We supply arms, grippers and controls to machine builders, and more and more of them ask for a hand that can pick up what people pick up. I want a left, five-finger robotic hand on its own display stand. A customer tries it on a counter or test bench, then takes it off the stand and puts it on his own arm without opening the hand. It needs 20 joints, ten of them under independent control. We expect to sell 400 a year. It's a premium product, but not one where money is no object.

Each fingertip and the thumb should press with 12 N, and the whole hand should carry 5 kg. Hard grips come a few times a minute; the rest is light handling. An empty hand should make a fist in about half a second. From mounting face to longest fingertip I can give you 260 mm, and 95 mm across the palm without the thumb. Hand and stand together are to weigh 1,175 g, because every gram comes off the arm's payload. The stand gets 125 mm square on the counter; it must stand free, and bolt down for rough demonstrations. Use is indoors, dry and clean.

Customers' adapters have a 26 mm centring spigot 2 mm high, four M4 screws on a 40 mm circle and a 3 mm dowel 17 mm from the centre. Supply and CAN come through one four-pin M8 connector, 24 V and 38 W at most. We're a small precision machining shop: there's no money for production dies at this volume, and a few people build each hand at a bench with hand tools.

**Design reasoning**

**Where the ten drives go**

Twenty joints on ten drives means that half of them must follow. I give each finger a driven knuckle, with the middle and end joints coupled to it. Index, ring and little finger also spread; the middle finger stays put as the reference. That is seven drives. The thumb gets three: it turns about an axis through the palm, swings about an axis across that one, and bends, with its last three joints coupled.

Two load cases size everything: 12 N on a tip, and 5 kg shared as 1 kg per digit. The hard moment is a stretched finger. Because the outer joints move too, the tip travels about 154 mm per radian at the knuckle, so 12 N asks for 12 × 0.154 = 1.85 N m. The crank that fits inside so slim a finger has 7.2 mm of lever there, so the drive must pull 257 N.

Cords could bend the joints, but they only pull, and at 257 N round a 7 mm radius a thin rope wears and has to be retensioned. I couple the outer joints by rigid crossed links, 32.8 and 24.5 mm long, on hardened 2 mm pins. They need no adjustment.

**Finding 257 N in a 12.4 mm case**

A 10 mm coreless motor gives 5.5 mN m for about a second. Through a 14:1 gearhead at 81 % that is 62 mN m. On a plain screw of 1 mm lead, at about 35 % efficiency, I would get some 113 N, or 5 N at the tip. The plain screw would lock without power, which I would like, but it gives less than half the force. A 4 × 1 ball screw at 90 % gives about 290 N after the losses in gears, slide and pins. Slide and pins pass 87 %, so screw and thrust bearings carry 290/0.87 = 333 N; they are rated 580 and 590 N static, 1.7 times that.

Motor and screw lie side by side, joined by two 25-tooth brass gears. The ball nut floats in a bronze slide, so that the slide takes the link's side force and the screw does not. A brass link runs from slide to crank. Full bend takes 11.3 mm of stroke. At 22,000 rpm and 14:1 the nut moves 26 mm/s, so a fist takes 0.43 s.

If these drives were fixed in the palm, the links of the spreading fingers would need ball ends. I put the whole drive in the finger's own housing and let it swing on two 4 mm trunnions, so plain pins are enough. All four fingers are then one module. A micro servo moves the toothed tail of each spreading finger through 138:18. With the hand on edge, 1 kg at 90 mm from the trunnion is 0.88 N m; the servo's rated 0.125 N m gives about 0.9 N m after losses, its peak about 2.8.

**The thumb**

The thumb's base is a 40 mm ball, held between two cheeks of a carrier that turns in the palm. Both axes use a 60:1 worm, because a worm holds the thumb against the fingers without current. The bronze sectors have 18 mm pitch radius. Their gaps are milled along an arc that wraps the worm, which spreads the contact.

Swing: 12 N at 112 mm is 1.3 N m, against 0.56 rated and 1.5 peak. Turn: the tip stands at most 102 mm from that axis, so 12 N is 1.2 N m, against 1.26 rated and 1.6 peak. The carrier runs in two full-complement 10 × 19 × 5 bearings only 8 mm apart, as the palm has no more depth. With the thumb pointing forward, 12 N puts 12 × 153/8 = 230 N on the front one, which is rated 1,200 N static.

For the bend I first consider a third worm, in the middle joint. That joint needs about 220 N × 6.3 mm = 1.4 N m, and a wheel of 7 mm radius there would see 200 N on its teeth, against 83 N on the swing sector at its peak. So the thumb's first segment houses a finger's screw drive instead. It is split lengthwise into two milled halves, since the drive has to be laid in.

**From the grip to the arm**

The shells are only 1.2 mm thick, so the fingers don't hang on them. The load goes from the trunnions into a milled frame and a front bar, down a spine to a wrist plate, and into a 64 mm collar with the customer's hole pattern. Five kilograms at the stretched tips, 192 mm above the spine's foot, make 9.4 N m. With the hand on edge, the worst of the foot's three M3 screws takes about 750 N, or 149 MPa; A2-70 stainless yields at 450.

Under the collar an aluminium mount stands in a printed PETG stand on an aluminium ballast plate. A 5 mm plate under a printed foot of full width, on 6 mm of rubber, would bring hand and stand to 1.34 kg, 165 g too much. So the plate is 2.5 mm thick, the printed foot only 60 mm square and the mat 2 mm. Bolted down, a 50 N tug on the highest fingertip pulls at one side of the plate with 50 × 269/92 = 146 N, 28 mm from the mount; over 80 mm of width that is about 50 MPa, where 6061-T6 yields at 275. Four M4 × 40 screws go up through all three into the collar.

**Making 400 a year without dies**

Housings, segments, frame and shells are milled aluminium: 7075 for the fingers, thumb joints and wrist plate, 6061 for the frame, shells, collar and the thumb's split segment. Many upright inside corners have 2.1 mm radius for a 4 mm cutter. Bar, ballast plate and foot mat are flat, so they are laser cut. Bronze bushes and pivots are turned. The silicone pads are pressed in blocks that we mill ourselves. I buy motors, servos, ball screws, bearings, potentiometers, touch films and dowels.

**Wires and controls**

A round board in the collar serves the thumb and the servos; a second one behind the frame drives the fingers. Touch leads run inside the fingers, close to the joint axes. The thumb's leads leave through a hollow pivot on the swing axis, then cross the turn in a sleeved loop. Potentiometers tell where the bends stand at power-up. The worms use motor encoders, with their counts stored when the supply drops.

Five digits at full grip would draw 5 × 0.56 A × 15/24 = 1.75 A, above the 1.58 A that 38 W allows. The controller therefore closes the thumb hard first, then the four fingers at 1.4 A.

**Assembly and service**

Each finger's screw drive is built on its plate, slid into its housing, and the finger pinned on from the knuckle up. Finger modules go into the frame, then the bar and palm cap, the thumb's base, the thumb, the wrist and the back shell. The palm pad is bonded on and the collar goes over the wrist. The pad covers five screws, so replacing a finger starts with peeling it off. I accept that for a clean gripping face.

**Check against the brief**

- 20 joints, ten drives: met in number, but not independent everywhere. Past 25° of swing the controller shortens the thumb's turn, and for the little finger's last 5° of spread it first moves the ring finger by 6°. Stretched, these two have 5 mm between them, so after about 4° of ring spread the little finger must give way. The buyer must say whether that will do; if not, the ranges must shrink.
- 12 N at each tip: to be tested. By calculation the drives reach it for the second that a grip takes to close, with 290 N against 257 in the fingers and about 220 in the thumb, but the finger's margin of 13 % and the swing's of 12 % rest on assumed friction. Rated current alone gives 108/257 × 12 = 5 N at a stretched finger; holding 12 N relies on friction. Heat over repeated grips is to be tested.
- 5 kg: to be tested. A stretched finger needs 210 N for its kilogram, which is peak and not rated force, so this is no load for repeated lifting. If the heat test rules out a few such grips a minute, the motors must grow. Pinching pad to pad also needs a trial.
- Fist in half a second: 0.43 s at no-load speed; to be tested with acceleration.
- Reach and palm: met, about 234 of 260 mm with the middle finger straight, and 85 of 95 mm.
- Stand: size met, 110 of 125 mm square. Standing free, with its weight over the middle, it tips at about 1.16 × 9.81 × 52/269 = 2.2 N on the highest fingertip, and sooner toward the thumb, so it has corner holes for M4. A customer's tug is stronger, so two small screw clamps come in the box for counters that can't be drilled. They grip the plate at the counter's edge, where 25 mm lie free beside the printed foot. With 500 N on each, 14 mm inside the mat's edge, they add 2 × 500 × 14/269 = 52 N in the weakest direction. That is 4 % above a 50 N tug, on an assumed clamp force, so stronger clamps must be chosen and tried. They aren't in the model yet, and I don't count them in the mass.
- Mass: not shown. The hand's 0.97 kg and the stand's 0.19 kg make 1.16 kg. The 15 g to spare are less than such an estimate can be wrong by, so the first hand must be weighed, and any excess milled out of the frame.
- 38 W: to be tested. All seven motors at rated current and full speed draw 1.47 A, or 35 W, which leaves 3 W for boards and servos, so the controller must not load all ten drives at once.
- Flange and connector: the hole pattern is met, with four M4 on 40 mm, a 26 mm recess 2.2 mm deep and the dowel's hole at 17 mm. The connector is missed on adapters that are closed in the middle, because the plug hangs 18 mm below the face and needs an opening there. For those the socket must move to the collar's side; whether it fits the 12 mm between main board and wrist plate is still to be worked out.
- Change to an arm: met with that opening, four screws and the plug.
- Cost: not costed; part prices and bench hours must be worked out before release.
- Indoor use: met; dry, clean air needs no seals, and there are none.

Three weak spots remain. The ball screws don't lock, so a power cut or a torn cable drops the load. A bought 24 V buffer module with a battery therefore comes in the box and goes between the customer's supply and the hand. It is rated 2 A and lasts at least five minutes, which take 1.58 × 5/60 = 0.13 Ah, so that the load can be set down. Behind it, within reach of whoever tries the hand, a latching switch cuts the 24 V, and caught fingers can be pulled free; the two worms at the thumb's base stay locked. Nothing of this helps when the hand's own cable tears, so the manual forbids standing or reaching under a held load. Whether a warning is enough stays open until the buyer answers; otherwise the fingers need brakes. A push on the back of a stretched finger takes up the play in its pins, by estimate 3 mm at the tip. And a hard squeeze low on the thumb loads its turning bearings far more than a fingertip grip does, so the controller is to allow peak current there only when the tip's film is touched. That rule has still to be written, and the bearings' load at rated current worked out.

**Open points**

The model that follows doesn't have these changes yet.

- Socket at the collar's side: it holds up the release until the buyer has described the adapters.
- Two screw clamps for the stand: they must be chosen, and tried with a 50 N tug.

design.py (build123d, millimetres) builds the pieces and their assembly, and ends with product, the parts list, where each made piece names the folder of its shop programs. Its other words: bodies: what moves as one, the first standing still; joins: how the copies of a body hold; joints: a tree, each at 0 in the pose drawn; stops: copies that meet at the end of a range; loops: pins that close a linkage; couples: gears, screws, belts and cables; springs: their two ends; order: each copy with the way it comes from, and how far; show: about six seconds of the product at work; yearly: how many are made in a year; spec: the ratings, loads, sizes and flows of such a product; drives: what moves each axis; tools: tool points with their payload; harnesses: wires and cables with their ends, holds and runs, cut to length. Part 1 of 4:

FILE: design.py
"""Five-finger linkage hand, left, with 20 joints and 10 drives, on its display stand."""

from functools import cache
from math import acos, atan2, copysign, cos, degrees, dist, hypot, pi, radians, sin, sqrt, tan
from typing import NamedTuple

from build123d import *


# The hand's own frame has its origin in the collar's lower face: z to the fingers, the palm toward -y, the thumb at -x.
# A segment has its origin on its pivot, z along it and its back toward +y; pairs of numbers are (y, z) there.

SPREAD = {"index": 0, "middle": 0, "ring": 2, "little": 2}
CURL = {"index": 3, "middle": 76, "ring": 76, "little": 76}
THUMB_TURN, THUMB_SWING, THUMB_CURL = 8, 47, 4

# Ranges
SPREAD_RANGE = {"index": (-12, 0), "ring": (0, 12), "little": (0, 20)}  # for the little finger's last 5 degrees, the controller first spreads the ring finger by 6
CURL_RANGE = 82.7
TURN_RANGE, SWING_RANGE, THUMB_CURL_RANGE = (0, 65), (-35, 60), 27  # past 25 degrees of swing, the controller ends the turn before the thumb meets the palm

# Fits
PIN, PLAY, PRESS, GLUE, GAP = 2, 0.03, 0.02, 0.05, 0.1
PIN_D, EYE_D = 2.015, 2.04  # a hardened 2 s6 pin, which is driven into 2 H7, and the eyes that turn on it
CORNER = 2.1  # upright inside corners, for a 4 mm cutter
BUSH_D, BUSH_L = 3.6, 1.9
PAD_T, RIB_PITCH, RIB_GROOVE, RIB_DEEP = 1, 1.5, 0.6, 0.2
PAD_FLARE = (0.7, 1.2)  # depth and length

# Stand
BASE_W, BASE_R, BASE_HOLES, BASE_HOLE = 110, 3, 92, 4.5
MAT_W, MAT_T, BALLAST_T, PLATE_W, PLATE_T = 105, 2, 2.5, 60, 3.5
STAND_H, SILL_W, SILL_H = 27, 44, 5
WALL_W, WALL_OUT, RIB_T, RIB_OUT = 34, 23.5, 2, 28
MOUNT_FOOT, MOUNT_TOP, MOUNT_WINDOW = 36, 43, 21
MOUNT_D, MOUNT_BORE, MOUNT_CIRCLE, MOUNT_DOWEL, DOWEL = 50, 22, 40, (0, 17), (3, 8)  # the wrist's flange: four M4, a centring recess and a dowel
MAT_HOLE = 10
SPIGOT_D, SPIGOT_H, MOUNT_RIM = 26, 2, 2.5
HAND_Z = MAT_T + BALLAST_T + PLATE_T + STAND_H

# Wrist
COLLAR_D, COLLAR_H, COLLAR_SCREW_Z, NECK_D = 64, 35, 29.5, 60
COLLAR_FLOOR, COLLAR_RIB, COLLAR_SKIN, COLLAR_LEDGE, WALL = 5.5, 8.4, 1.1, (0.7, 2), 1.2
SOCKET_D, SOCKET_END, PLUG_D, PLUG_TOP, PLUG_L, CABLE_Z, CABLE_D = 8, -4, 9.6, 1.5, 17, -13, 3.5  # M8 connector, IEC 61076-2-104
SOCKET_LUGS = [(0, -6.25), (0, 6.25)]
WRIST_Z, WRIST_T, WRIST_POCKET, EAR_X, EAR_TOP = 26, 7, (41, 3), 25.5, 38
WRIST_WINDOWS = [(-6.5, -5, 25, 24), (0, 14.5, 23, 11)]  # x, y, width, depth of the cable ways
WRIST_RELIEFS, WRIST_RELIEF_DEEP = ((120, 240), (44, 76, 164, 196, 316)), 5.5  # degrees of the pockets and of the holes that lighten its rim
WRIST_GRIPS = {"thumb": (5.6, -22), "swing": (9.3, -15.3)}  # grommets that hold the thumb's two leads before their plugs
FOOT_SCREWS, FOOT_DOWEL = [(12, -8), (12, 5.5), (17, 0)], (11, -1)
STANDOFF_R, STANDOFF_L, MAIN_BOARD_D, MAIN_BOARD_T = 24.5, 12, 57, 1.6

# Palm: z, thumb side, little side, front, back, seam, fullness of front and back, share of the knuckle line's rise
# Toward the wrist, the seam and its last screws run back to the middle, so that neither shell is undercut
PALM = [
    (19, -30, 30, -30, 30, 0, 2, 2, 0),
    (35, -30, 30, -30, 30, 0, 2, 2, 0),
    (39, -31, 30.7, -29.9, 29.7, -2, 2.05, 2.05, 0),
    (45, -35, 33.5, -29.4, 28.2, -8, 2.2, 2.4, 0),
    (54, -40.5, 38, -28.6, 26.3, -12.5, 2.4, 3.1, 0),
    (65, -43.5, 40, -28, 25.3, -14, 2.4, 3.55, 0),
    (80, -43.5, 41, -27.5, 25, -14, 2.4, 3.55, 0),
    (95, -42.5, 41.3, -26.5, 23.8, -14, 2.4, 3.55, 0),
    (110, -41, 41.5, -26, 22, -14, 2.6, 3.8, 0),
    (122, -39.8, 41.4, -25.7, 19.8, -14, 3, 5, 0.3),
    (131, -38.8, 41.2, -24.8, 17.3, -14, 3.6, 7, 0.7),
    (136, -38, 41, -23.2, 15.3, -14, 4, 7, 0.9),
    (139, -37.3, 40.3, -21, 13.8, -14, 4, 7, 1),
    (142, -36.8, 39.8, -18.6, 12.6, -14, 4, 7, 1),
    (147, -36.6, 39.6, -18.2, 12.2, -14, 4, 7, 0.8),
    (163, -36.6, 39.6, -18.2, 12.2, -14, 4, 7, 0),
    (167, -36.6, 39.6, -18.2, 12.2, -14, 4, 7, 0),
]
PALM_STEP = 4
SHELL_Z, SHELL_TOP, CAP_Z, VALLEY = 32.3, 140.8, 111, 3.5
SIDE_SCREWS = [(-1, -10, 120), (1, -10, 115), (-1, -10, 85), (1, -10, 103), (1, -10, 68), (-1, 4.5, 35.5), (1, 4.5, 35.5)]  # side, y, z; the last two go into the wrist plate
TAB_W, TAB_T = 6, 2.6
PALM_PAD = [(-32, 89, 5), (7, 89, 16), (9, 54, 9), (31, 54, 10), (34, 122, 9), (-8, 137, 30), (-32, 126, 8)]  # x, z, radius
PALM_PAD_T, PALM_RIBS = 0.9, (56, 38, 2)  # first rib, count and pitch
PAD_NIBS, NIB_D = [(14, 66), (-19, 102), (6, 119)], 3  # x, z
WINDOW_H, WINDOW_END = 35, 2
HUMP_X, HUMP_R, HUMP_Y, HUMP_BLEND = (-19.5, 17), 13, 29.5, 3.2

# Knuckles: x and z of each bend axis
KNUCKLES = {"index": (-28, 147), "middle": (-8.5, 152), "ring": (11, 147), "little": (31, 142)}
KNUCKLE_Y, TRUNNION_Z, TRUNNION_D, TRUNNION_BUSH = -4, -17, 4, (5.5, 2)
HEAD_W, HEAD_Z, DECK_Z, HEAD_Y = 17, -10, -5.6, (-13.5, 16)
CASE_W, CASE_Y, CASE_Z, LIP = 12.4, 13, -39.1, (-11, -45)
NUT_WAY, NUT_WAY_TOP, NUT_W, NUT_Z = (-10.2, 1.1), -11, 8.4, (-16, -2.1)
BALL_NUT, BALL_NUT_Z = (8, 10), -9  # diameter and length, and its middle under the link's pin
NUT_FLOAT, NUT_END_PLAY, NUT_KEY_HOLE = 0.15, 0.04, 2.4  # the ball nut finds its own place across the slide
SCREW_Y, SCREW_D, SCREW_LEAD, SCREW_TOP = -3, 4, 1, -14.1
THRUST, THRUST_WEB, LOCK_NUT = (3, 8, 3.5), (4.5, 1.5), (5.5, 1.5)  # F3-8M; bore and thickness of the web between each screw's two; ISO 4035 M3
THRUST_Z, SCREW_BUSH_L = -43.4, 1.4  # the web's lower face, and the bush in it
PLATE_Z, MOTOR_Z, GEAR_Z, PLATE_SCREW, LOCK_Z = -48.2, -46, -50.5, (3.5, -42.1), -32.3
POT, POT_Z, WIPER_Y, WIPER_PEG = (0.8, 13.2, 22), -25.5, -8.6, 1.5  # the linear potentiometer along the side of each screw
CAP_D, CAP_T = 6.5, 1.2
AXLE_D, AXLE_BUSH = 3, (4.5, 3)

# Finger
FINGER_W, FINGER_R, FRONT, BASE_BACK, MIDDLE_BACK, SKIN = 15, 4.5, -7.5, 11, 9.5, 1.4
LEAN = (-6, -10, -6)  # each segment against the one below, stretched
MIDDLE_PIVOT, END_PIVOT = (1.5, 33), (2.5, 24)
CRANK, NUT_PIN, KNEE_OFF, LUG_W = (-7.7, 4), (-7.3, -10.7), 1.2, 3
SPRING_WIRE, SPRING_R, SPRING_PITCH, SPRING_COILS, SPRING_PRELOAD = 0.65, 2.4, 0.66, 7, 63
SPRING_TIPS = (2.48, -4.2), (1.5, 6.6)  # from the end joint, in the middle segment and in the tip
SPRING_FLOOR, SPRING_HOLE, SPRING_HOLE_D = 2.8, (2.3, 1.4), 1.2  # what its legs bear on: a flat under the hood, and a hole (x, y) in the tip
SPRING_SLOT = 2.8  # half the width of its room between the lugs
LUG_R, HOOD_R, TIP_FORK_Y, PIN_HEAD = 3.4, 4.6, 5.7, (3.6, 0.7)
BASE_ANCHOR, MIDDLE_LUG, END_ANCHOR, TIP_LUG = (5.5, 5), (-6.3, 3), (3.5, 3), (-6.6, 2.4)
SLOT, BASE_SLOT, FORK = 2.1, 3.8, 5.7  # half widths, from the middle outward
TUNNEL_FRONT, FORK_SKIN, EYE_R = -5.7, 1, 1.9
HOLLOW = (5.5, 16)  # half width and top of the pocket that lightens a segment
BASE_PAD, MIDDLE_PAD, MIDDLE_FORK, PAD_EDGE = (13, 25.5), (6.8, 18.2), 6, -0.5
TIP = [(-4, 7.5, -9.2, 7, 4), (1, 7.5, -9.5, 7, 4), (6, 7.5, -9.5, 6.9, 3.5), (11, 7.3, -8.3, 6.6, 2.9), (16, 6.9, -5.9, 6.2, 2.6),
       (20, 6, -3, 5.8, 2.4), (22.7, 4.5, -0.4, 5.3, 2.2), (24, 2.9, 1.3, 4.8, 2), (24.6, 1.3, 2.6, 4.1, 2)]  # z, half width, front, back, fullness
TIP_SEAM = [(-13, 4.7), (-6.5, 6.8), (-2, 10.5), (3.6, 26)]
FILM, LEAD_HOLE, LEAD_HOLE_D = (7.2, 9.6, 0.2), (-2.4, 5.2), 2.4

# Thumb
DOME_AT, DOME_R, DOME_H, CHEEK_Z = (-19, -17.5, 65), 20, 26, 13.3
ROOT_PIVOT, ROOT_W, ROOT_TONGUE, ROOT_SCREW, ROOT_SEAT, THUMB_RISE = (26.5, -4), 9, (9, -8, 8), (13.5, -4), 7.5, 28
METACARPAL = [(-4.8, 7, -2, 7, 2.6), (-3, 9.3, -6, 9.5, 3), (1, 11, -11, 11.5, 3.3), (8, 12.4, -15, 13, 3.4), (17, 13, -16, 14, 3.4), (27, 12.8, -15.5, 14.5, 3.4),
              (36, 12, -13.5, 14.5, 3.5), (43, 11.2, -11, 14.2, 3.8), (50, 10.6, -8, 13, 4)]
THUMB_PAD = [(-20, 8.6), (-4, 8.6, 4), (-3, 27, 12), (-10, 35.5, 3), (-20, 35.5)]
THUMB_PAD_SEAT, THUMB_PAD_FLANK, THUMB_PAD_PROUD = (-13.5, -12.4), 8.4, 0.8  # y of the flat under the pad at each end, and its half width
THUMB_PIVOT, THUMB_END_PIVOT, THUMB_LEAN = (0, 43), (2.5, 32), (-10, -4)
THUMB_W, THUMB_FRONT, THUMB_MIDDLE_PAD, DISC_R, DISC_X = 17, -8, (13, 24), 7.8, 12
ROOT_ANCHOR, THUMB_CRANK, THUMB_ANCHOR, THUMB_LUG = (-11.6, -1.9), (3.9, -3.6), (7.5, 4.6), (-7.8, 2.7)
LANE, ROOT_LINK_T, THUMB_ROOM = 6.5, 1.2, 7.7
STUD, STUD_BOSS_R, STUD_EYE_R, STUD_SHANKS = 3, 3.3, 2.6, {"Root stud": 5, "Link stud": 2.7}  # the root link's two pivots
FORK_WAY, FORK_WAY_D = (-6.2, 2), 3.2  # where the leads leave the first segment
HALF_SCREW, BACK_SCREW, DISC_DOT = (7, 0.3), (13.05, 27), (4.6, -3.2)
BEND_AT, BEND_TILT, BEND_TOP, BEND_DOWEL = (-1.35, 0.7, 54.3), 2.3, -19, (-9.2, -42.2)  # the thumb's screw drive, which is measured like a finger's
BEND_CRANK, BEND_LINK, BEND_SCREW_TOP, BEND_CASE_Y = (-6.3, 1.2), 7, -19.9, (-11.5, 4)

# Drives, all
MOTOR_D, GEARHEAD_L, MOTOR_L, ENCODER_L, TERMINAL = 10, 12.5, 36.5, 4, (3, 0.7)
MOTOR_SCREWS, MOTOR_SINK, SHAFT_D, SHAFT_FLAT, SHAFT_L = 7, 1.2, 2, 0.7, 4.5
BACKLASH = 0.1  # in modules, off each wheel
SPUR_M, SPUR_Z, SPUR_W = 0.4, 25, 2
SPUR_APART = SPUR_M * SPUR_Z
SPREAD_M, SPREAD_Z, PINION_Z, SPREAD_Y = 0.5, 138, 18, (-14.5, -12)
SERVO, SERVO_SHAFT, SERVO_AXIS, SERVO_HOLES, SERVO_FLOOR = (23.5, 8, 16.8), 4, 4, [(-1.5, 1.5), (8.5, 1.5)], 3
SPLINE_TEETH, SPLINE_DEPTH, SPLINE_Z = 15, 0.25, (0.5, 3)  # the 15-tooth spline of micro servos
SERVO_WAY = {"index": 0, "ring": -84, "little": -90}
WORM_M, WORM_D, WORM_L, SECTOR_Z, SECTOR_T, SECTOR_R, SECTOR_CHORD = 0.6, 7, 9, 60, 4, 19, 9.3
SWING_GAPS, TURN_GAPS, GAP_R = 20, 16, 4  # the sectors' gaps are milled along an arc as large as the worm, in place of radial hobbing
LEAD_ANGLE = 5.8  # of the worm, where the teeth's tips run
SECTOR_PINS = [(-6, 12.5), (6, 12.5)]
TURN_SECTOR_HALF, TURN_PINS, TURN_SECTOR_SCREW = 57, (15, 48), (14, 20)  # degrees, and radii with their degrees, from its middle
TURN_STOP, SWING_STOP_R, SWING_STOP_GROOVE = (3, 14.5, 4), 11, (2.2, 1.8)  # width, reach and height of the lugs; width and depth of the groove
WORM_OFF = (WORM_M * SECTOR_Z + WORM_D) / 2
WORM_SPAN, WORM_PLATE_T, WORM_MOTOR, WORM_GEAR = 11.6, 3.8, 13.2, 15.7  # along the worm from its middle
SWING_TILT, TURN_TILT = 16, 5  # of the line from worm to motor
SWING_SCREWS, TURN_SCREWS = [(4, 6.3), (-5.8, 4.7)], [(18.1, -1.6), (17.8, 2.9)]
SWING_DOWELS, TURN_DOWELS, END_FLOAT = [(-1, 6.6), (-8.6, 8.4)], [(22.5, -0.7), (4.7, 4.2)], 0.05
CARRIER_BACK, CARRIER_R, TURN_Y, BASE_BACK_Y = 30.5, 17.5, 35, 40
JOURNAL_Y, JOURNAL_END, JOURNAL_D, RING_R = 31, 44, 9.99, 10.7
CLIP, CLIP_SCREW_OFF, CLIP_SEAT = (2.6, 0.4, 4), 3.8, 18.8  # bore, strip and width of the leads' P-clips; the flat for one on the carrier's side
JOURNAL_CAP, CAP_SPIGOT = (12, 1.4), 0.8
BEARINGS = {"Worm bearing": (3, 8, 3), "Swing bearing": (6, 10, 3), "Turn bearing": (10, 19, 5)}  # 693, MR106, 6800
BONDED = ("Worm bearing", "Turn bearing")  # a press would close the play of their thin rings
SEATS = {kind: (bore + 0.004, outside + (0.02 if kind in BONDED else -0.007), width) for kind, (bore, outside, width) in BEARINGS.items()}  # k5 journals; bored seats, M7, or G7 where bonded

# Frame
FRAME_Y, FRAME_T, BAR_T = KNUCKLE_Y + CASE_Y + GAP, 2.5, 2.5
BAR_Y = KNUCKLE_Y - CASE_Y - GAP
SPINE_X, SPINE_Y, YOKE_Z, FRAME_RIB_Y = 18.7, -8, (89, 95.5), 15  # the spine and its yoke carry the grip from the knuckles to the wrist
WEBS = [((-21.1, -14.9, 129.5), (-17.2, -14.9, 111)), ((-2.1, 4, 129), (-2.1, 0.2, 111)), ((17.6, 23.7, 124.3), (17.6, 19.6, 113))]  # left, right and z, above and below
BAR_SCREWS = [(-17.7, 126.3), (0.6, 126), (20.2, 121.4)]  # x, z; they hold the palm cap and the knuckle bar
PALM_SCREWS = [(-8.5, 97.6), (24.3, 61)]  # x, z of the posts on which the palm shell stands, under its pad
CAP_BOSS, PALM_BOSS, BOSS_OUT = (8.5, 5.5), (9.5, 4.2), 1.5  # diameters at the wall and at the seat; how far the wall may lie before a head
BOARD_AT, BOARD, BOARD_SCREWS = (1, 13, 100.5), (50, 32, 1), [(-21.5, 4), (21.5, -8), (-3, -12)]
BOARD_NOTCH = (-12.5, -6)


# ---------------------------------------------------------------- sketches and features

ADD, CUT, KEEP = Mode.ADD, Mode.SUBTRACT, Mode.INTERSECT
X, Y, Z = Vector(1, 0, 0), Vector(0, 1, 0), Vector(0, 0, 1)
PITCH = {1.6: 0.35, 2: 0.4, 2.5: 0.45, 3: 0.5, 4: 0.7, 8: 1}
SUNK_HEAD, SMALL_HEAD = 2.24, 1.9  # ISO 10642 and ISO 7046 heads, in diameters


def turned(p, angle):
    a = radians(angle)
    return p[0] * cos(a) - p[1] * sin(a), p[0] * sin(a) + p[1] * cos(a)


def plus(p, q, times=1):
    return p[0] + times * q[0], p[1] + times * q[1]


def outline(*corners):
    """A polygon; a third number rounds that corner."""
    points = [c[:2] for c in corners]
    clockwise = sum(a[0] * b[1] - a[1] * b[0] for a, b in zip(points, points[1:] + points[:1])) < 0
    with BuildSketch() as shape:
        Polygon(*(points[::-1] if clockwise else points), align=None)
        for u, v, radius in (c for c in corners if len(c) == 3):
            fillet(shape.vertices().sort_by_distance((u, v, 0))[0], radius)
    return shape.sketch


def oblong(u0, v0, u1, v1, radius=0):
    with BuildSketch() as shape:
        with Locations(((u0 + u1) / 2, (v0 + v1) / 2)):
            RectangleRounded(abs(u1 - u0), abs(v1 - v0), radius) if radius else Rectangle(abs(u1 - u0), abs(v1 - v0))
    return shape.sketch


def strap(*eyes):
    """Circles (u, v, radius), each joined to the next by its tangents."""
    with BuildSketch() as shape:
        for u, v, radius in eyes:
            with Locations((u, v)):
                Circle(radius)
        for a, b in zip(eyes, eyes[1:]):
            way, off = degrees(atan2(b[1] - a[1], b[0] - a[0])), degrees(acos((a[2] - b[2]) / dist(a[:2], b[:2])))
            add(outline(*(plus(e, turned((e[2], 0), way + s * off)) for e, s in ((a, -1), (b, -1), (b, 1), (a, 1)))))
    return shape.sketch


def arc_slot(radius, start, end, width):
    """A slot round the origin, between two angles."""
    with BuildSketch() as shape:
        with BuildLine(mode=Mode.PRIVATE):
            way = CenterArc((0, 0), radius, start, end - start)
        SlotArc(way, width)
    return shape.sketch


def along_x(sketch, x0, x1, mode=ADD):
    """Extrudes a (y, z) sketch."""
    extrude(Plane.YZ.offset(min(x0, x1)) * sketch, abs(x1 - x0), dir=X, mode=mode)


def both_sides(sketch, x0, x1, mode=ADD):
    for side in (1, -1):
        along_x(sketch, side * x0, side * x1, mode)


def along_y(sketch, y0, y1, mode=ADD):
    """Extrudes an (x, z) sketch."""
    extrude(Plane.XZ.offset(-y0) * sketch, y1 - y0, dir=Y, mode=mode)


def along_z(sketch, z0, z1, mode=ADD, at=Location()):
    """Extrudes an (x, y) sketch, in the frame at."""
    extrude(at * Pos(0, 0, z0) * sketch, z1 - z0, dir=at.z_axis.direction, mode=mode)


def lathe(*corners, mode=ADD, at=Location()):
    """Revolves an (r, z) outline about the z of the frame at."""
    return revolve(at * (Plane.XZ * outline(*corners)), at.z_axis, mode=mode)


def sleeve(bore, d, z0, z1, edge):
    r, R = bore / 2, d / 2
    lathe((r, z0), (R - edge, z0), (R, z0 + edge), (R, z1 - edge), (R - edge, z1), (r, z1))


class Bore(NamedTuple):
    """A hole from its mouth: drill, ream, tap, flat for a flat floor, or bore for a bearing's seat."""
    kind: str
    d: float
    at: tuple
    way: Vector
    depth: float
    blind: bool = False
    sink: float = 0  # diameter of a 90 degree countersink or lead-in

    @property
    def pilot(self):
        return self.d - PITCH[self.d] if self.kind == "tap" else round(self.d - 0.1, 1) if self.kind == "ream" else round(self.d) - 0.5 if self.kind == "bore" else self.d

    @property
    def drilled(self):
        return self.depth + self.blind * (2 * PITCH[self.d] if self.kind == "tap" else 0.6 if self.kind == "ream" else 0)


def drill(bores):
    holes = []
    for b in bores:
        r, point = b.d / 2, b.pilot / 2 * tan(radians(20))
        over = 1.2 if b.kind == "drill" else 0.1
        mouth = [(0, -over), (b.sink / 2 + over, -over), (r, b.sink / 2 - r)] if b.sink else [(0, 0), (r, 0)]
        floor = [(r, b.depth), (0, b.depth)]
        if b.blind and b.kind == "tap":
            floor = [(r, b.depth), (b.pilot / 2, b.depth), (b.pilot / 2, b.drilled), (0, b.drilled + point)]
        elif b.blind:
            floor = [(r, b.drilled), (0, b.drilled + point)]
        holes.append(lathe(*mouth, *floor, mode=Mode.PRIVATE, at=Plane(b.at, z_dir=b.way).location))
    add(holes, mode=CUT)


def cross(at, half, d=PIN):
    """A hole reamed along x through both sides in line, with a lead-in."""
    return Bore("ream", d, (half, *at), -X, 2 * half, sink=round(d + 0.4, 1))


def sunk(d, at, way, depth, head=SUNK_HEAD):
    """The hole for a countersunk screw."""
    return Bore("drill", round(1.1 * d, 1), at, way, depth, sink=round(head * d, 2))


def bearing_seat(kind, at, way, lead_in=0.3):
    _, seat, width = SEATS[kind]
    return Bore("bore", seat, at, way, width, sink=lead_in and round(seat + 2 * lead_in, 1))


def hexagon(across):
    return outline(*(turned((across / sqrt(3), 0), a) for a in range(0, 360, 60)))


def full(angle, n):
    """The point at this angle of a unit section: n = 2 is a circle, 6 nearly a square."""
    u, v = turned((1, 0), angle)
    k = (abs(u) ** n + abs(v) ** n) ** (-1 / n)
    return k * u, k * v


def ring_through(points):
    return Wire([Edge.make_spline([Vector(p) for p in points], periodic=True, parameters=list(range(len(points) + 1)))])


@cache
def limb(rows, inset=0):
    """A smooth body along z through rows of z, half width, front, back and fullness."""
    return Solid.make_loft([limb_section(*row, inset) for row in rows])


def limb_section(z, half, front, back, n, inset):
    spots = [full(90 + 15 * k, n) for k in range(24)]
    return ring_through([((half - inset) * u, (front + back) / 2 + ((back - front) / 2 - inset) * v, z) for u, v in spots])


def row_at(rows, z):
    """The row at z, on smooth curves that never overshoot the given rows."""
    k = max(0, min(sum(row[0] <= z for row in rows) - 1, len(rows) - 2))
    rate = lambda i: [(v - u) / (rows[i + 1][0] - rows[i][0]) for u, v in zip(*rows[i:i + 2])]
    slope = lambda i: [2 * p * q / (p + q) if p * q > 0 else 0 for p, q in zip(rate(max(i - 1, 0)), rate(min(i, len(rows) - 2)))]
    h = rows[k + 1][0] - rows[k][0]
    t = (z - rows[k][0]) / h
    return [(1 + 2 * t) * (1 - t) ** 2 * a + t * (1 - t) ** 2 * h * p + t * t * (3 - 2 * t) * b + t * t * (t - 1) * h * q for a, b, p, q in zip(rows[k], rows[k + 1], slope(k), slope(k + 1))]


def ribs(z0, count, pitch):
    """Heights and depths of the sections of a ribbed face: a vee groove, then a flat crest."""
    return [(z0 + k * pitch + up, deep) for k in range(count) for up, deep in ((0, 0), (RIB_GROOVE / 2, RIB_DEEP), (RIB_GROOVE, 0))]


def grooves(z0, z1, pitch=RIB_PITCH):
    """The stripes between the ribs of a pad, evenly within z0 to z1."""
    with BuildSketch() as stripes:
        with Locations((0, (z0 + z1) / 2)), GridLocations(1, pitch, 1, int((z1 - z0) / pitch - 0.4)):
            Rectangle(120, RIB_GROOVE)
    return stripes.sketch


def half_tooth(module, teeth, r):
    """Half the angle of an involute tooth of 20 degrees, at radius r."""
    pitch = module * teeth / 2
    base = pitch * cos(radians(20))
    involute = lambda r: tan(acos(min(base / r, 1))) - acos(min(base / r, 1))
    return degrees((pi / 2 - BACKLASH) * module / (2 * pitch) + involute(pitch) - involute(r))


def gear(module, teeth, count=0, close=()):
    """Teeth all round with one on +x, or count of them about +x, closed through further corners."""
    root, tip = module * (teeth / 2 - 1.25), module * (teeth / 2 + 1)
    middles = [(k - (count - 1) / 2) * 360 / teeth for k in range(count)] or [k * 360 / teeth for k in range(teeth)]
    flanks = [[turned((r, 0), a + s * half_tooth(module, teeth, r)) for r in (root, (root + tip) / 2, tip)[::-s]] for a in middles for s in (-1, 1)]
    with BuildSketch() as shape:
        with BuildLine():
            for flank in flanks:
                ThreePointArc(*flank)
            for a, b in zip(flanks, flanks[1:]):
                Line(a[2], b[0])
            Polyline(flanks[-1][2], *close, flanks[0][0])
        make_face()
    return shape.sketch


WHEEL_ROOT, THROAT_R = WORM_M * (SECTOR_Z / 2 - 1.25), WORM_D / 2 - WORM_M + GAP


def gap_flank(r):
    """A point on the +x flank of a worm wheel's gap that lies on +y."""
    return turned((0, r), half_tooth(WORM_M, SECTOR_Z, r) - 180 / SECTOR_Z)


def gap_angles(count):
    return [(k - (count - 1) / 2) * 360 / SECTOR_Z for k in range(count)]


def throat():
    """Hollows a wheel's rim about z = 0, so that it wraps its worm."""
    revolve(Rot(0, 0, -90) * (Plane.XZ * strap((WORM_OFF, 0, THROAT_R))), Axis.Z, mode=CUT)


def wheel_gaps(count):
    """Cuts gaps about +y that curve round the worm and lean, right-handed, by its lead angle."""
    flanks = [[(side * x, y) for x, y in map(gap_flank, (WHEEL_ROOT, WORM_M * SECTOR_Z / 2, SECTOR_R))] for side in (1, -1)]
    with BuildSketch() as space:
        with BuildLine():
            for flank, end in zip(flanks, (0, 2)):
                ThreePointArc(*flank)
                Line(flanks[0][end], flanks[1][end])
        make_face()
    gap = loft([Rot(0, -LEAD_ANGLE, 0) * Pos(0, *plus((GAP_R, 0), turned((-GAP_R, 0), a))) * space.sketch for a in range(-36, 37, 12)], mode=Mode.PRIVATE)
    add([Rot(0, 0, angle) * gap for angle in gap_angles(count)], mode=CUT)


def worm_gap(d, r):
    """Half the width of a worm's groove at radius r."""
    return pi * WORM_M / 4 + (r - d / 2) * tan(radians(20))


def worm_groove(d, z0, z1):
    """Cuts a right-hand, single-start groove, which crosses +x at z = 0."""
    lead, root, out = pi * WORM_M, d / 2 - 1.25 * WORM_M, d / 2 + 1.2 * WORM_M
    section = (Plane.XZ * outline(*((r, side * worm_gap(d, r)) for r, side in ((root, -1), (out, -1), (out, 1), (root, 1))))).face()
    turn = Solid.sweep(section, Wire([Edge.make_helix(lead, lead, d / 2)]), is_frenet=True)
    for k in range(int(z0 // lead) - 1, int(z1 // lead) + 2):
        add(Pos(0, 0, k * lead) * turn, mode=CUT)


def flatted():
    """The bore for a motor's flatted shaft, with room for retaining compound."""
    return strap((0, 0, (SHAFT_D + PLAY) / 2)) & oblong(-SHAFT_D, -SHAFT_D, SHAFT_D, SHAFT_FLAT + PLAY / 2)


def spline(d):
    return outline(*(turned((d / 2 - k % 2 * SPLINE_DEPTH, 0), k * 180 / SPLINE_TEETH) for k in range(2 * SPLINE_TEETH)))


# ---------------------------------------------------------------- palm shells

def knuckle_line(x, scallop=1):
    """How far the shell's top edge rises at x: a mound at each finger, a valley between them."""
    mounds = [(kx, kz - KNUCKLES["index"][1]) for kx, kz in KNUCKLES.values()]
    mounds = [(mounds[0][0] - 22, mounds[0][1] - 2), *mounds, (mounds[-1][0] + 22, mounds[-1][1] - 2)]
    (x0, z0), (x1, z1) = next(pair for pair in zip(mounds, mounds[1:]) if x <= pair[1][0])
    t = (x - x0) / (x1 - x0)
    return z0 + (z1 - z0) * t - scallop * VALLEY * sin(pi * t) ** 2


@cache
def palm_skin(side, inset=0):
    """The palm's half (side -1) or the back's half of the body, or the room that lies so far inside it and runs past its open faces."""
    sections = []
    for z in range(PALM[0][0] - PALM_STEP * bool(inset), PALM[-1][0] + PALM_STEP * bool(inset) + 1, PALM_STEP):
        row, below, above = (row_at(PALM, z + up) for up in (0, -0.5, 0.5))
        x0, x1, front, back = (row[i] + way * inset * hypot(1, above[i] - below[i]) for i, way in zip((1, 2, 3, 4), (1, -1, 1, -1)))
        seam, n, rise = row[5], row[6 + (side > 0)], row[8]
        depth = back - seam if side > 0 else front - seam
        start = degrees((-1 if inset else GAP) / abs(depth))
        spots = [full(start + (90 - start) * k / 15, n) for k in range(31)]
        points = [((x0 + x1) / 2 + (x1 - x0) / 2 * u, seam + depth * v) for u, v in spots]
        curve = Edge.make_spline([Vector(x, y, z + rise * knuckle_line(x, rise ** 2)) for x, y in points], parameters=list(range(31)))
        sections.append(Wire([curve, Edge.make_line(curve @ 1, curve @ 0)]))
    return Solid.make_loft(sections)


def palm_side(side, y, z):
    """x of the back shell's flank."""
    _, x0, x1, _, back, seam, _, n, _ = row_at(PALM, z)
    return round((x0 + x1) / 2 + side * (x1 - x0) / 2 * (1 - ((y - seam) / (back - seam)) ** n) ** (1 / n), 2)


def hump(inset):
    """The raised housing on the back, over the thumb's bearings."""
    with BuildPart() as part:
        along_y(strap(*((x, DOME_AT[2], HUMP_R - inset) for x in HUMP_X)), 5, HUMP_Y - inset)
        fillet(part.edges().group_by(Axis.Y)[-1], 4.1 if inset else 5)
    return part.part


def blister(inset):
    """The swelling round the thumb's dome."""
    with BuildPart() as part:
        with Locations(DOME_AT):
            Sphere(DOME_R + 0.6 + WALL - inset, rotation=(90, 0, 0))
        split(bisect_by=Plane.XZ.offset(-DOME_AT[1] + 1 - 2 * inset))
    return part.part


def trim_shell():
    """Cuts a shell at the wrist and along the knuckle line, with room for each knuckle to spread."""
    with BuildSketch() as above:
        with BuildLine():
            line = Spline(*((x, SHELL_TOP + knuckle_line(x)) for x in range(-48, 49, 3)))
            Polyline(line @ 1, (48, 170), (-48, 170), line @ 0)
        make_face()
    along_y(above.sketch, -50, 50, CUT)
    along_z(oblong(-50, -50, 50, 50), 0, SHELL_Z, CUT)
    for finger, (x, z) in KNUCKLES.items():
        low, high = SPREAD_RANGE.get(finger, (0, 0))
        half, under = HEAD_W / 2 + 0.5, HEAD_Z - TRUNNION_Z - 0.5
        left, right = turned((-half, under), -low), turned((half, under), -high)
        x0, x1 = turned((-half, under + 6), -low)[0] - 9 * (finger == "index"), turned((half, under + 6), -high)[0] + 9 * (finger == "little")
        floor = [(x0, left[1] - 0.3), (left[0], left[1] - 0.3)] if low else [(x0, under, 1.6)]
        floor += [(right[0], right[1] - 0.3), (x1, right[1] - 0.3)] if high else [(x1, under, 1.6)]
        room = outline(*floor, (x1, 40), (x0, 40))
        along_y(Pos(x, z + TRUNNION_Z) * room, KNUCKLE_Y + HEAD_Y[0] - 0.4, 40, CUT)


def side_screw_places():
    """Each screw stands square to the shell, with its head just under the surface."""
    square = lambda side, y, z: side * Vector(2, palm_side(side, y - 1, z) - palm_side(side, y + 1, z), palm_side(side, y, z - 1) - palm_side(side, y, z + 1))
    return [Plane((palm_side(side, y, z) - side * GAP, y, z), z_dir=square(side, y, z)).location for side, y, z in SIDE_SCREWS]


def tab_bores():
    return [Bore("tap", 2, tuple(at.position - 0.8 * at.z_axis.direction), -at.z_axis.direction, TAB_T + 1.6, sink=3.2) for at in side_screw_places()]


def palm_face(x, z, proud=0):
    """y of the palm's front, or of a layer on it."""
    row = row_at(PALM, z)
    for _ in range(3):
        row = row_at(PALM, min(z - row[-1] * knuckle_line(x, row[-1] ** 2), PALM[-3][0]))
    _, x0, x1, front, _, seam, n, *_ = row
    return seam - (seam - front + proud) * (1 - abs((2 * x - x0 - x1) / (x1 - x0 + 2 * proud)) ** n) ** (1 / n)


def front_screw_heads(d, spots):
    """The whole head lies under the palm's curved face."""
    return [Vector(x, round(max(palm_face(*plus((x, z), turned((SUNK_HEAD * d / 2, 0), a))) for a in range(0, 360, 45)) + GAP, 1), z) for x, z in spots]


def front_screw_bores(d, spots, seat):
    return [sunk(d, tuple(head - BOSS_OUT * Y), Y, seat - head.Y + BOSS_OUT, SUNK_HEAD + 2 * BOSS_OUT / d) for head in front_screw_heads(d, spots)]


def screw_bosses(bores, boss):
    """From the palm's front to a seat on the frame."""
    for b in bores:
        cone = lathe((0, 0), (boss[0] / 2, 0), (boss[1] / 2, b.depth), (0, b.depth), mode=Mode.PRIVATE, at=Plane(b.at, z_dir=b.way).location)
        add(cone & palm_skin(-1, WALL / 2))
    drill(bores)


NIB_BORES = [Bore("flat", NIB_D, (x, round(palm_face(x, z), 1) - 1, z), Y, WALL + 2) for x, z in PAD_NIBS]
PALM_CAP_BORES, PALM_SHELL_BORES = tab_bores()[:2], tab_bores()[2:-2]
CAP_SCREW_BORES, PALM_SCREW_BORES = front_screw_bores(2.5, BAR_SCREWS, BAR_Y - BAR_T), front_screw_bores(2, PALM_SCREWS, BAR_Y)
BACK_SHELL_BORES = [sunk(2, tuple(at.position), -at.z_axis.direction, WALL + 0.6, SMALL_HEAD) for at in side_screw_places()]


@cache
def palm_front():
    """The palm's side of the skin, with its thumb window and screw tabs."""
    _, y, z = DOME_AT
    with BuildPart() as window:
        along_y(strap((WINDOW_END - WINDOW_H / 2, z, WINDOW_H / 2), (-60, z, WINDOW_H / 2)), -50, 0)
        along_x(oblong(-60, z - WINDOW_H / 2 - 0.3, y, z + WINDOW_H / 2 + 0.3, 9), -70, 20, KEEP)
    posts = [(side, palm_side(side, sy, sz) - side * (WALL + TAB_T), sy, sz - TAB_W / 2, sz + TAB_W / 2) for side, sy, sz in SIDE_SCREWS[:-2]]
    with BuildPart() as tabs:
        for side, inner, sy, low, high in posts:
            along_x(oblong(-40, low, sy + 2.5, high), inner, side * 50)
        add(palm_skin(1, WALL + 0.06), mode=KEEP)
    with BuildPart() as room:
        add(palm_skin(-1, WALL))
        for side, inner, _, low, high in posts:
            along_y(outline((inner, low), (inner + side * 4, low - 3), (inner + side * 4, high + 3), (inner, high)), -40, 0, CUT)
    with BuildPart() as shell:
        add(palm_skin(-1))
        add(blister(0))
        add(window.part, mode=CUT)
        add(blister(WALL), mode=CUT)
        add(room.part, mode=CUT)
        add(tabs.part)
        trim_shell()
    return shell.part


def make_palm_shell():
    with BuildPart() as shell:
        add(palm_front())
        split(bisect_by=Plane.XY.offset(CAP_Z), keep=Keep.BOTTOM)
        screw_bosses(PALM_SCREW_BORES, PALM_BOSS)
        drill(PALM_SHELL_BORES + NIB_BORES[:2])
    return shell.part


def make_palm_cap():
    with BuildPart() as cap:
        add(palm_front())
        split(bisect_by=Plane.XY.offset(CAP_Z + GAP), keep=Keep.TOP)
        screw_bosses(CAP_SCREW_BORES, CAP_BOSS)
        drill(PALM_CAP_BORES + NIB_BORES[2:])
    return cap.part


def make_back_shell():
    with BuildPart() as room:
        add(palm_skin(1, WALL))
        add(hump(WALL))
    with BuildPart() as shell:
        add(palm_skin(1))
        add(hump(0))
        fillet(shell.edges(Select.NEW), HUMP_BLEND)
        add(room.part, mode=CUT)
        trim_shell()
        drill(BACK_SHELL_BORES)
    return shell.part


@cache
def ribbed_palm():
    """The pad's ribbed face and what lies behind it, within the pad's outline."""
    sections = []
    for z, deep in [(52, 0), *ribs(*PALM_RIBS), (133, 0), (137, 0)]:
        face = Edge.make_spline([Vector(x, palm_face(x, z, PALM_PAD_T) + deep, z) for x in (-33, -30, -25, -17, -6, 6, 17, 25, 31, 35)], parameters=[0, 3, 8, 16, 27, 39, 50, 58, 64, 68])
        sections.append(Wire([face, *Wire.make_polygon([face @ 1, (35, -15, z), (-33, -15, z), face @ 0], close=False).edges()]))
    with BuildPart() as body:
        add(Solid.make_loft(sections, ruled=True))
        along_y(outline(*PALM_PAD), -40, -16, KEEP)
    return body.part


def pad_nibs():
    with BuildPart() as nibs:
        for x, z in PAD_NIBS:
            lathe((0, -0.5), (NIB_D / 2 - GLUE, -0.5), (NIB_D / 2 - 0.2, WALL), (0, WALL), at=Pos(x, round(palm_face(x, z), 1), z) * Rot(-90, 0, 0))
    return nibs.part


def make_palm_pad():
    with BuildPart() as pad:
        add(ribbed_palm())
        add(Pos(0, -GLUE, 0) * palm_skin(-1), mode=CUT)
        add(pad_nibs())
    return pad.part


# ---------------------------------------------------------------- fingers

def section(width, front, back, inset=0):
    return oblong(inset - width / 2, front + inset, width / 2 - inset, back - inset, FINGER_R - inset)


def pad_window(span):
    """Where a pad wraps its segment, from the side."""
    return outline((-12, span[0]), (PAD_EDGE, span[0], CORNER), (PAD_EDGE, span[1], CORNER), (-12, span[1]))


def pad_recess(width, front, span):
    with BuildPart() as recess:
        along_x(pad_window(span), -width, width)
        along_z(section(width, front, MIDDLE_BACK, PAD_T), 0, 40, CUT)
    return recess.part


def pad_core(width, front, span):
    """A pad's inside; it flares at both ends, over the round corners that the mill leaves in the recess."""
    deep, long = PAD_FLARE
    with BuildPart() as core:
        rows = ((span[0], PAD_T - deep), (span[0] + long, PAD_T), (span[1] - long, PAD_T), (span[1], PAD_T - deep))
        loft([Pos(0, 0, z) * section(width, front, MIDDLE_BACK, inset) for z, inset in rows], ruled=True)
    return core.part


def segment_pad(width, front, span):
    with BuildPart() as between_ribs:
        along_x(grooves(span[0] + 0.6, span[1] - 0.6), -width, width)
        along_z(section(width, front, MIDDLE_BACK, RIB_DEEP), 0, 40, CUT)
    with BuildPart() as pad:
        add(pad_recess(width, front, span))
        along_z(section(width, front, MIDDLE_BACK), 0, 40, KEEP)
        add(between_ribs.part, mode=CUT)
        add(pad_core(width, front, span), mode=CUT)
    return pad.part


def make_base_pad():
    return segment_pad(FINGER_W, FRONT, BASE_PAD)


def make_middle_pad():
    return segment_pad(FINGER_W, FRONT, MIDDLE_PAD)


BASE_BORES = [cross((0, 0), FINGER_W / 2, AXLE_D), Bore("ream", PIN, (LUG_W / 2, *CRANK), -X, LUG_W), cross(MIDDLE_PIVOT, FORK, BUSH_D), cross(plus(MIDDLE_PIVOT, END_ANCHOR), FORK)]


def make_base_segment():
    y, z = MIDDLE_PIVOT
    top, half = BASE_PAD[1], FINGER_W / 2
    with BuildPart() as segment:
        along_z(section(FINGER_W, FRONT, BASE_BACK), -6, 45)
        side = outline((-4.4, -1.3), (3.4, -3.1), (12, 8.9), (12, z - 1.8), (y, z - 0.5), (-0.5, z - 4), (-1.8, top), (-9, top), (-9, 12.5))
        along_x(side + strap((0, 0, 4.6)) + strap((y, z, 5.8), (*plus(MIDDLE_PIVOT, END_ANCHOR), 1.9)), -half, half, KEEP)
        both_sides(outline((-9, top), (-2, top), (y, z - 3.4), (y, z - 0.5), (12, z - 1.8), (12, 45), (-9, 45)) + strap((y, z, 3.5)), FORK, half, CUT)  # for the next cheeks
        add(pad_recess(FINGER_W, FRONT, BASE_PAD), mode=CUT)
        along_z(oblong(-BASE_SLOT, TUNNEL_FRONT, BASE_SLOT, BASE_BACK - SKIN, CORNER), -6, 45, CUT)  # way of the link and the lead
        along_z(oblong(-BASE_SLOT, -12, BASE_SLOT, 0), top, 45, CUT)
        along_z(oblong(-FORK - GAP, -12, FORK + GAP, 3), -6, CRANK[1] + 2.5, CUT)  # window of the drive link
        along_z(oblong(-FORK - GAP, -1.6, FORK + GAP, BASE_BACK - FORK_SKIN, CORNER), -6, 8.4, CUT)  # fork over the knuckle
        along_z(oblong(-HOLLOW[0], -1.6, HOLLOW[0], BASE_BACK - SKIN, CORNER), 0, HOLLOW[1], CUT)
        along_x(strap((*CRANK, 2), (TUNNEL_FRONT - 1, BASE_PAD[0] - 2, 1)), -LUG_W / 2, LUG_W / 2)  # crank
        drill(BASE_BORES)
    return segment.part


def end_joint(pivot, top, half, low=-10):
    """Shapes a segment's upper end into the tongue that carries a tip; a hood closes the back of the bent joint."""
    y, z = pivot
    hood = strap((y, z, HOOD_R)) & oblong(y, z - LUG_R, 12, z + LUG_R)
    along_x(outline((-12, top), (-2.2, top), (y - 3.2, z), (y, z - 0.8), (12, z - 0.8), (12, 50), (-12, 50)) - strap((y, z, LUG_R)) - hood, -half, half, CUT)
    both_sides(outline((-12, top), (-2.2, top), (y + 1.6, z - 2.8), (y, z - 0.8), (12, z - 0.8), (12, 50), (-12, 50)) + strap((y, z, 3.3)), SLOT + BUSH_L, half, CUT)
    along_z(oblong(-SLOT, TUNNEL_FRONT, SLOT, y + SPRING_FLOOR, SLOT - 0.05), low, 50, CUT)  # way of the link and the lead
    along_y(oblong(-SPRING_SLOT, top, SPRING_SLOT, 50, CORNER), TUNNEL_FRONT, y + SPRING_FLOOR, CUT)  # room of the spring


MIDDLE_BORES = [cross((0, 0), FINGER_W / 2), cross(MIDDLE_LUG, BASE_SLOT - GAP), cross(END_PIVOT, SLOT + BUSH_L, BUSH_D)]

def make_middle_segment():
    low, half = MIDDLE_FORK, FINGER_W / 2
    with BuildPart() as segment:
        along_z(section(FINGER_W, FRONT, MIDDLE_BACK), -4, 31)
        along_x(outline((-3.1, 0), (0, 0), (11, 0.6), (11, 31), (-9, 31), (-9, low), (-2.7, low, CORNER)) + strap((0, 0, 3.2)), -half, half, KEEP)
        along_z(oblong(-FORK - GAP, -12, FORK + GAP, MIDDLE_BACK - FORK_SKIN, CORNER), -4, low, CUT)  # fork
        along_x(strap((*MIDDLE_LUG, 2.1), (-4.9, low, 1.5)), GAP - BASE_SLOT, BASE_SLOT - GAP)  # lugs of the link
        along_z(oblong(-SLOT, -12, SLOT, 0), -4, low, CUT)
        along_z(oblong(-HOLLOW[0], -3, HOLLOW[0], MIDDLE_BACK - SKIN, CORNER), low, HOLLOW[1], CUT)
        add(pad_recess(FINGER_W, FRONT, MIDDLE_PAD), mode=CUT)
        end_joint(END_PIVOT, MIDDLE_PAD[1], half)
        drill(MIDDLE_BORES)
    return segment.part


FINGER_TIP = tuple(TIP)
THUMB_TIP = tuple((z, half * THUMB_W / FINGER_W, front - 1.3 * (1 - z / TIP[-1][0]), back, n) for z, half, front, back, n in TIP)
LAND = degrees(atan2(TIP_SEAM[3][0] - TIP_SEAM[2][0], TIP_SEAM[3][1] - TIP_SEAM[2][1]))
FILM_AT = Pos(0, *TIP_SEAM[2]) * Rot(-LAND, 0, 0) * Pos(0, 0, 1.5)
CAP_SIDE = [*TIP_SEAM, (TIP_SEAM[0][0], TIP_SEAM[-1][1])]


def tip_bores(half, lug):
    return [cross((0, 0), half), cross(lug, half), Bore("drill", LEAD_HOLE_D, (0, *LEAD_HOLE), Z, 6.2, blind=True), Bore("drill", SPRING_HOLE_D, (*SPRING_HOLE, LEAD_HOLE[1]), Z, 2, blind=True),
            Bore("drill", 4, (-1.5, 2.8, LEAD_HOLE[1]), Z, 9.5, blind=True)]  # the last lightens it


def tip_segment(rows, lug):
    half = rows[0][1]
    with BuildPart() as tip:
        add(limb(rows))
        along_x(outline(*TIP_SEAM, (9, 29), (9, 0.4), (0, 0), lug, (lug[0] - 2.1, lug[1])) + strap((0, 0, 3), (*lug, 2.2)), -10, 10, KEEP)
        along_z(oblong(-SLOT - BUSH_L - GAP, -15, SLOT + BUSH_L + GAP, TIP_FORK_Y, 1.55), -5, LEAD_HOLE[1], CUT)  # fork
        drill(tip_bores(half, lug))
    return tip.part


@cache
def ribbed_tip(rows):
    levels = [(3, 0), *ribs(7, 10, RIB_PITCH), (22, 0), (22.7, 0), (23.4, 0), (24, 0), (rows[-1][0], 0)]
    return Solid.make_loft([limb_section(*row_at(rows, z), deep) for z, deep in levels], ruled=True)


def tip_cap(rows):
    with BuildPart() as cap:
        add(ribbed_tip(rows))
        along_x(outline(*CAP_SIDE), -10, 10, KEEP)
        add(film_room(), mode=CUT)
    return cap.part


def film_room():
    with BuildPart() as room:
        along_z(oblong(-FILM[0] / 2 - GAP, -FILM[2], FILM[0] / 2 + GAP, 1), -GAP, FILM[1] + GAP, at=FILM_AT)
        along_z(oblong(-1.2, -1, 1.2, 1), -3.5, 1, at=FILM_AT)  # over the lead's joints
    return room.part


def make_tip_segment():
    return tip_segment(FINGER_TIP, TIP_LUG)


def make_tip_cap():
    return tip_cap(FINGER_TIP)


def make_touch_film():
    with BuildPart() as film:
        along_z(oblong(-FILM[0] / 2, -FILM[2], FILM[0] / 2, 0), 0, FILM[1])
    return film.part


def link_length(anchor, pivot, lug, lean, next_lean):
    return dist(turned(anchor, -lean), plus(pivot, turned(lug, next_lean)))


BASE_LINK = round(link_length(BASE_ANCHOR, MIDDLE_PIVOT, MIDDLE_LUG, *LEAN[:2]), 1)
END_LINK = round(link_length(END_ANCHOR, END_PIVOT, TIP_LUG, *LEAN[1:]), 1)
DRIVE_LINK, DRIVE_LINK_W = round(dist(turned(CRANK, LEAN[0]), NUT_PIN), 1), 6


def link_bores(length, first, second):
    return [cross((0, 0), first, EYE_D), cross((0, length), second, EYE_D)]


LINK_BOSSES = {"base": (SLOT - GAP, SLOT - GAP), "end": (BASE_SLOT - GAP, 1), "thumb": (SLOT - GAP, 1)}  # half widths


def coupling_link(length, first, second, knee=()):
    """A thin shank with a boss at each end."""
    with BuildPart() as link:
        along_x(strap((0, 0, 1.2), *knee, (0, length, 1.2)), -0.75, 0.75)
        along_x(strap((0, 0, EYE_R)), -first, first)
        along_x(strap((0, length, EYE_R)), -second, second)
        drill(link_bores(length, first, second))
    return link.part


def make_base_link():
    return coupling_link(BASE_LINK, *LINK_BOSSES["base"])


def make_end_link():
    return coupling_link(END_LINK, *LINK_BOSSES["end"])


def forked_link(length, fork, knee=()):
    """A link with a fork at each end; the lower one is so deep."""
    half = DRIVE_LINK_W / 2
    with BuildPart() as link:
        along_x(strap((0, 0, 2), *knee, (0, length, 2)), -half, half)
        along_x(oblong(-5, -3, 5, fork) + oblong(-5, length - 2.4, 5, length + 3), -LUG_W / 2 - GAP, LUG_W / 2 + GAP, CUT)
        drill(link_bores(length, half, half))
    return link.part


def make_drive_link():
    return forked_link(DRIVE_LINK, 2.3, [(-KNEE_OFF, DRIVE_LINK - 5.5, 1.5)])


def spring_legs(bend):
    """For an end joint that is bent so far: the tip of each leg, and the angle at which it meets the coil."""
    tips = SPRING_TIPS[0], turned(SPRING_TIPS[1], bend)
    return [(p, degrees(atan2(p[1], p[0]) + way * acos(SPRING_R / hypot(*p))) + turns * 360) for p, way, turns in zip(tips, (1, -1), (0, SPRING_COILS))]


def return_spring(bend):
    """Sits on the end joint's bush and stretches the digit with 16 to 35 N mm, which keeps every pin and the screw on the flank that a grip loads."""
    legs = spring_legs(bend)
    half, r = SPRING_PITCH * (legs[1][1] - legs[0][1]) / 720, SPRING_WIRE / 2
    with BuildPart() as spring:
        lathe(*((SPRING_R + u * (r + 0.02), v * (half + r + 0.02), r - 0.1) for u, v in ((-1, -1), (1, -1), (1, 1), (-1, 1))), at=Rot(0, 90, 0))  # the coils
        for x, (tip, angle) in zip((-half, half), legs):
            root = Vector(x, *turned((SPRING_R, 0), angle))
            leg = Vector(x, *tip) - root
            along_z(strap((0, 0, r)), 0, leg.length, at=Plane(root, x_dir=X, z_dir=leg).location)
    return spring.part


def make_index_spring():
    return return_spring(finger_angles(CURL["index"])[2])


def make_finger_spring():
    return return_spring(finger_angles(CURL["middle"])[2])


def make_thumb_spring():
    return return_spring(thumb_angles(THUMB_CURL)[1])


MOTOR_Y = SCREW_Y + SPUR_APART
TOUCH_WAY_D, TOUCH_WAY_Z = 3.5, HEAD_Z + 1.4
HOUSING_BORES = [
    cross((0, 0), FORK, AXLE_BUSH[0]), cross(BASE_ANCHOR, FORK),
    Bore("flat", TOUCH_WAY_D, (0, HEAD_Y[1], TOUCH_WAY_Z), -Y, 9),  # way of the touch film's lead, and of the motor's, which is threaded ahead of the motor
    Bore("flat", MOTOR_D + GAP, (0, MOTOR_Y, CASE_Z), Z, MOTOR_Z + MOTOR_L - CASE_Z + 0.3),
    *(sunk(2, (s * PLATE_SCREW[0], -CASE_Y, PLATE_SCREW[1]), Y, CASE_Y + LIP[0]) for s in (1, -1)),
    Bore("tap", 2, (0, -CASE_Y, LOCK_Z), Y, CASE_Y + NUT_WAY[0]),
]


def nut_way(low, high, corner, pot_z):
    """Cuts the channel that guides a drive nut; its open side has a rebate for the potentiometer."""
    middle, half = sum(NUT_WAY) / 2, POT[1] / 2 + GLUE
    along_x(oblong(NUT_WAY[0], low, NUT_WAY[1], high, corner), -CASE_W / 2, NUT_W / 2 + GAP, CUT)
    along_x(oblong(middle - half, pot_z - POT[2] / 2 - 1.6, middle + half, pot_z + POT[2] / 2 + 1.6, 1.55), -CASE_W / 2, POT[0] - CASE_W / 2, CUT)


def case_section(front):
    return outline((-CASE_W / 2, front), (CASE_W / 2, front), (CASE_W / 2, CASE_Y, 3.5), (-CASE_W / 2, CASE_Y, 3.5))


def make_knuckle_housing():
    front, back = HEAD_Y
    with BuildPart() as housing:
        along_x(outline((front, HEAD_Z), (back, HEAD_Z), (back, 0, 8), (14.5, 5, 2), (11.5, 5, 1), (7.5, 0.2), (5.5, DECK_Z, CORNER), (front, DECK_Z)), -HEAD_W / 2, HEAD_W / 2)
        along_z(oblong(-HEAD_W / 2, front, HEAD_W / 2, back, 2.5), HEAD_Z, 10, KEEP)
        along_x(strap((0, 0, 3.8), (*BASE_ANCHOR, 2.1)) + outline((-3.8, DECK_Z), (11, DECK_Z), (11, 4.4), (8.75, 1.7, 1.6), (7.2, 4.6), (-3.8, 0)), -FORK, FORK)  # lugs
        both_sides(strap((*BASE_ANCHOR, 3)) - strap((0, 0, 8.8)), FORK - 0.3, FORK, CUT)  # clears the round corners of the fork
        along_z(case_section(-CASE_Y), CASE_Z, HEAD_Z)
        along_x(oblong(-CASE_Y, CASE_Z, *LIP), -CASE_W / 2, CASE_W / 2)  # lip for the gear plate
        for side in (1, -1):
            r, end = (TRUNNION_D - PLAY) / 2, CASE_Y + GAP + TRUNNION_BUSH[1]
            lathe((0, CASE_Y), (r, CASE_Y), (r, end - 0.3), (r - 0.3, end), (0, end), at=Pos(0, 0, TRUNNION_Z) * Rot(90 * side, 0, 0))
        along_z(oblong(-SLOT, -8, SLOT, 9.8, SLOT - 0.05), DECK_Z, 10, CUT)
        along_z(oblong(-SLOT, 3, SLOT, 9.8, SLOT - 0.05), HEAD_Z - 0.2, 0, CUT)
        along_z(oblong(-BASE_SLOT - GAP, -12.2, BASE_SLOT + GAP, -3.3, 1.55), NUT_WAY_TOP - 1, 10, CUT)  # way of the drive link
        along_x(strap((-6.4, DECK_Z, 1.55)), -HEAD_W, HEAD_W, CUT)  # way of the crank's pin
        nut_way(CASE_Z - 3, NUT_WAY_TOP, 1.55, POT_Z)
        along_x(oblong(NUT_WAY[0] + 2, CASE_Z + 4, NUT_WAY[1] - 2, NUT_WAY_TOP - 4, 3), 0, CASE_W, CUT)  # window for greasing
        along_x(oblong(MOTOR_Y - 3, CASE_Z + 3, MOTOR_Y + 2.5, TRUNNION_Z - 2.5, 2), -CASE_W, CASE_W, CUT)  # windows beside the motor
        drill(HOUSING_BORES)
    return housing.part


def motor_bores(at, floor):
    """Shaft hole and counterbored face screws of a gear motor whose face lies in the frame at, under a floor so thick."""
    way, spots = -at.z_axis.direction, [s * MOTOR_SCREWS / 2 for s in (1, -1)]
    point = lambda u, w: tuple((at * Pos(u, 0, w)).position)
    return [Bore("drill", 2.6, point(0, floor), way, floor), *(Bore("flat", 2.8, point(u, floor), way, MOTOR_SINK) for u in spots),
            *(Bore("drill", 1.7, point(u, floor - MOTOR_SINK), way, floor - MOTOR_SINK) for u in spots)]


FINGER_MOTOR = Pos(0, MOTOR_Y, MOTOR_Z) * Rot(180, 0, 0)
WEB_TOP = THRUST_Z + THRUST_WEB[1]
SCREW_DRIVE_BORES = [*motor_bores(FINGER_MOTOR, MOTOR_Z - PLATE_Z), Bore("flat", THRUST[1] + GAP, (0, SCREW_Y, PLATE_Z), Z, THRUST_Z - PLATE_Z, sink=THRUST[1] + 0.6),
                     Bore("flat", THRUST[1] + GAP, (0, SCREW_Y, WEB_TOP + 4), -Z, 4), Bore("ream", THRUST_WEB[0], (0, SCREW_Y, WEB_TOP), -Z, THRUST_WEB[1])]
GEAR_PLATE_BORES = [*SCREW_DRIVE_BORES, *(Bore("tap", 2, (s * PLATE_SCREW[0], LIP[0], PLATE_SCREW[1]), Y, 3.6, blind=True) for s in (1, -1))]


def make_screw_bush():
    with BuildPart() as bush:
        sleeve(THRUST[0] + PLAY, THRUST_WEB[0] + PRESS, 0, SCREW_BUSH_L, 0.15)
    return bush.part


def gear_plate_blank():
    with BuildPart() as plate:
        along_y(strap((0, TRUNNION_Z, SPREAD_M * (SPREAD_Z / 2 + 1))) & oblong(-CASE_W / 2, -60, CASE_W / 2, CASE_Z), *SPREAD_Y)
        along_z(case_section(SPREAD_Y[0]), PLATE_Z, CASE_Z)
        along_z(oblong(-CASE_W, -20, CASE_W, LIP[0]), LIP[1] - GAP, CASE_Z, CUT)  # takes the housing's lip
        along_z(strap((0, MOTOR_Y, (MOTOR_D + GAP) / 2)), MOTOR_Z, CASE_Z, CUT)
        drill(GEAR_PLATE_BORES)
    return plate.part


def make_gear_plate():
    root = SPREAD_M * (SPREAD_Z / 2 - 1.25)
    with BuildPart() as plate:
        add(gear_plate_blank())
        teeth = gear(SPREAD_M, SPREAD_Z, 8, [turned((root, 0), 14), (0, 8), (0, -8), turned((root, 0), -14)])
        along_y(Pos(0, TRUNNION_Z) * Rot(0, 0, -90) * teeth, -20, 20, KEEP)
    return plate.part


def make_spur_gear():
    with BuildPart() as wheel:
        along_z(gear(SPUR_M, SPUR_Z) - flatted(), 0, SPUR_W)
    return wheel.part


NUT_SEAT = SCREW_Y - NUT_PIN[0] - BALL_NUT[0] / 2 - NUT_FLOAT
NUT_FACES = [y - NUT_PIN[0] + way * PLAY / 2 for y, way in zip(NUT_WAY, (1, -1))]
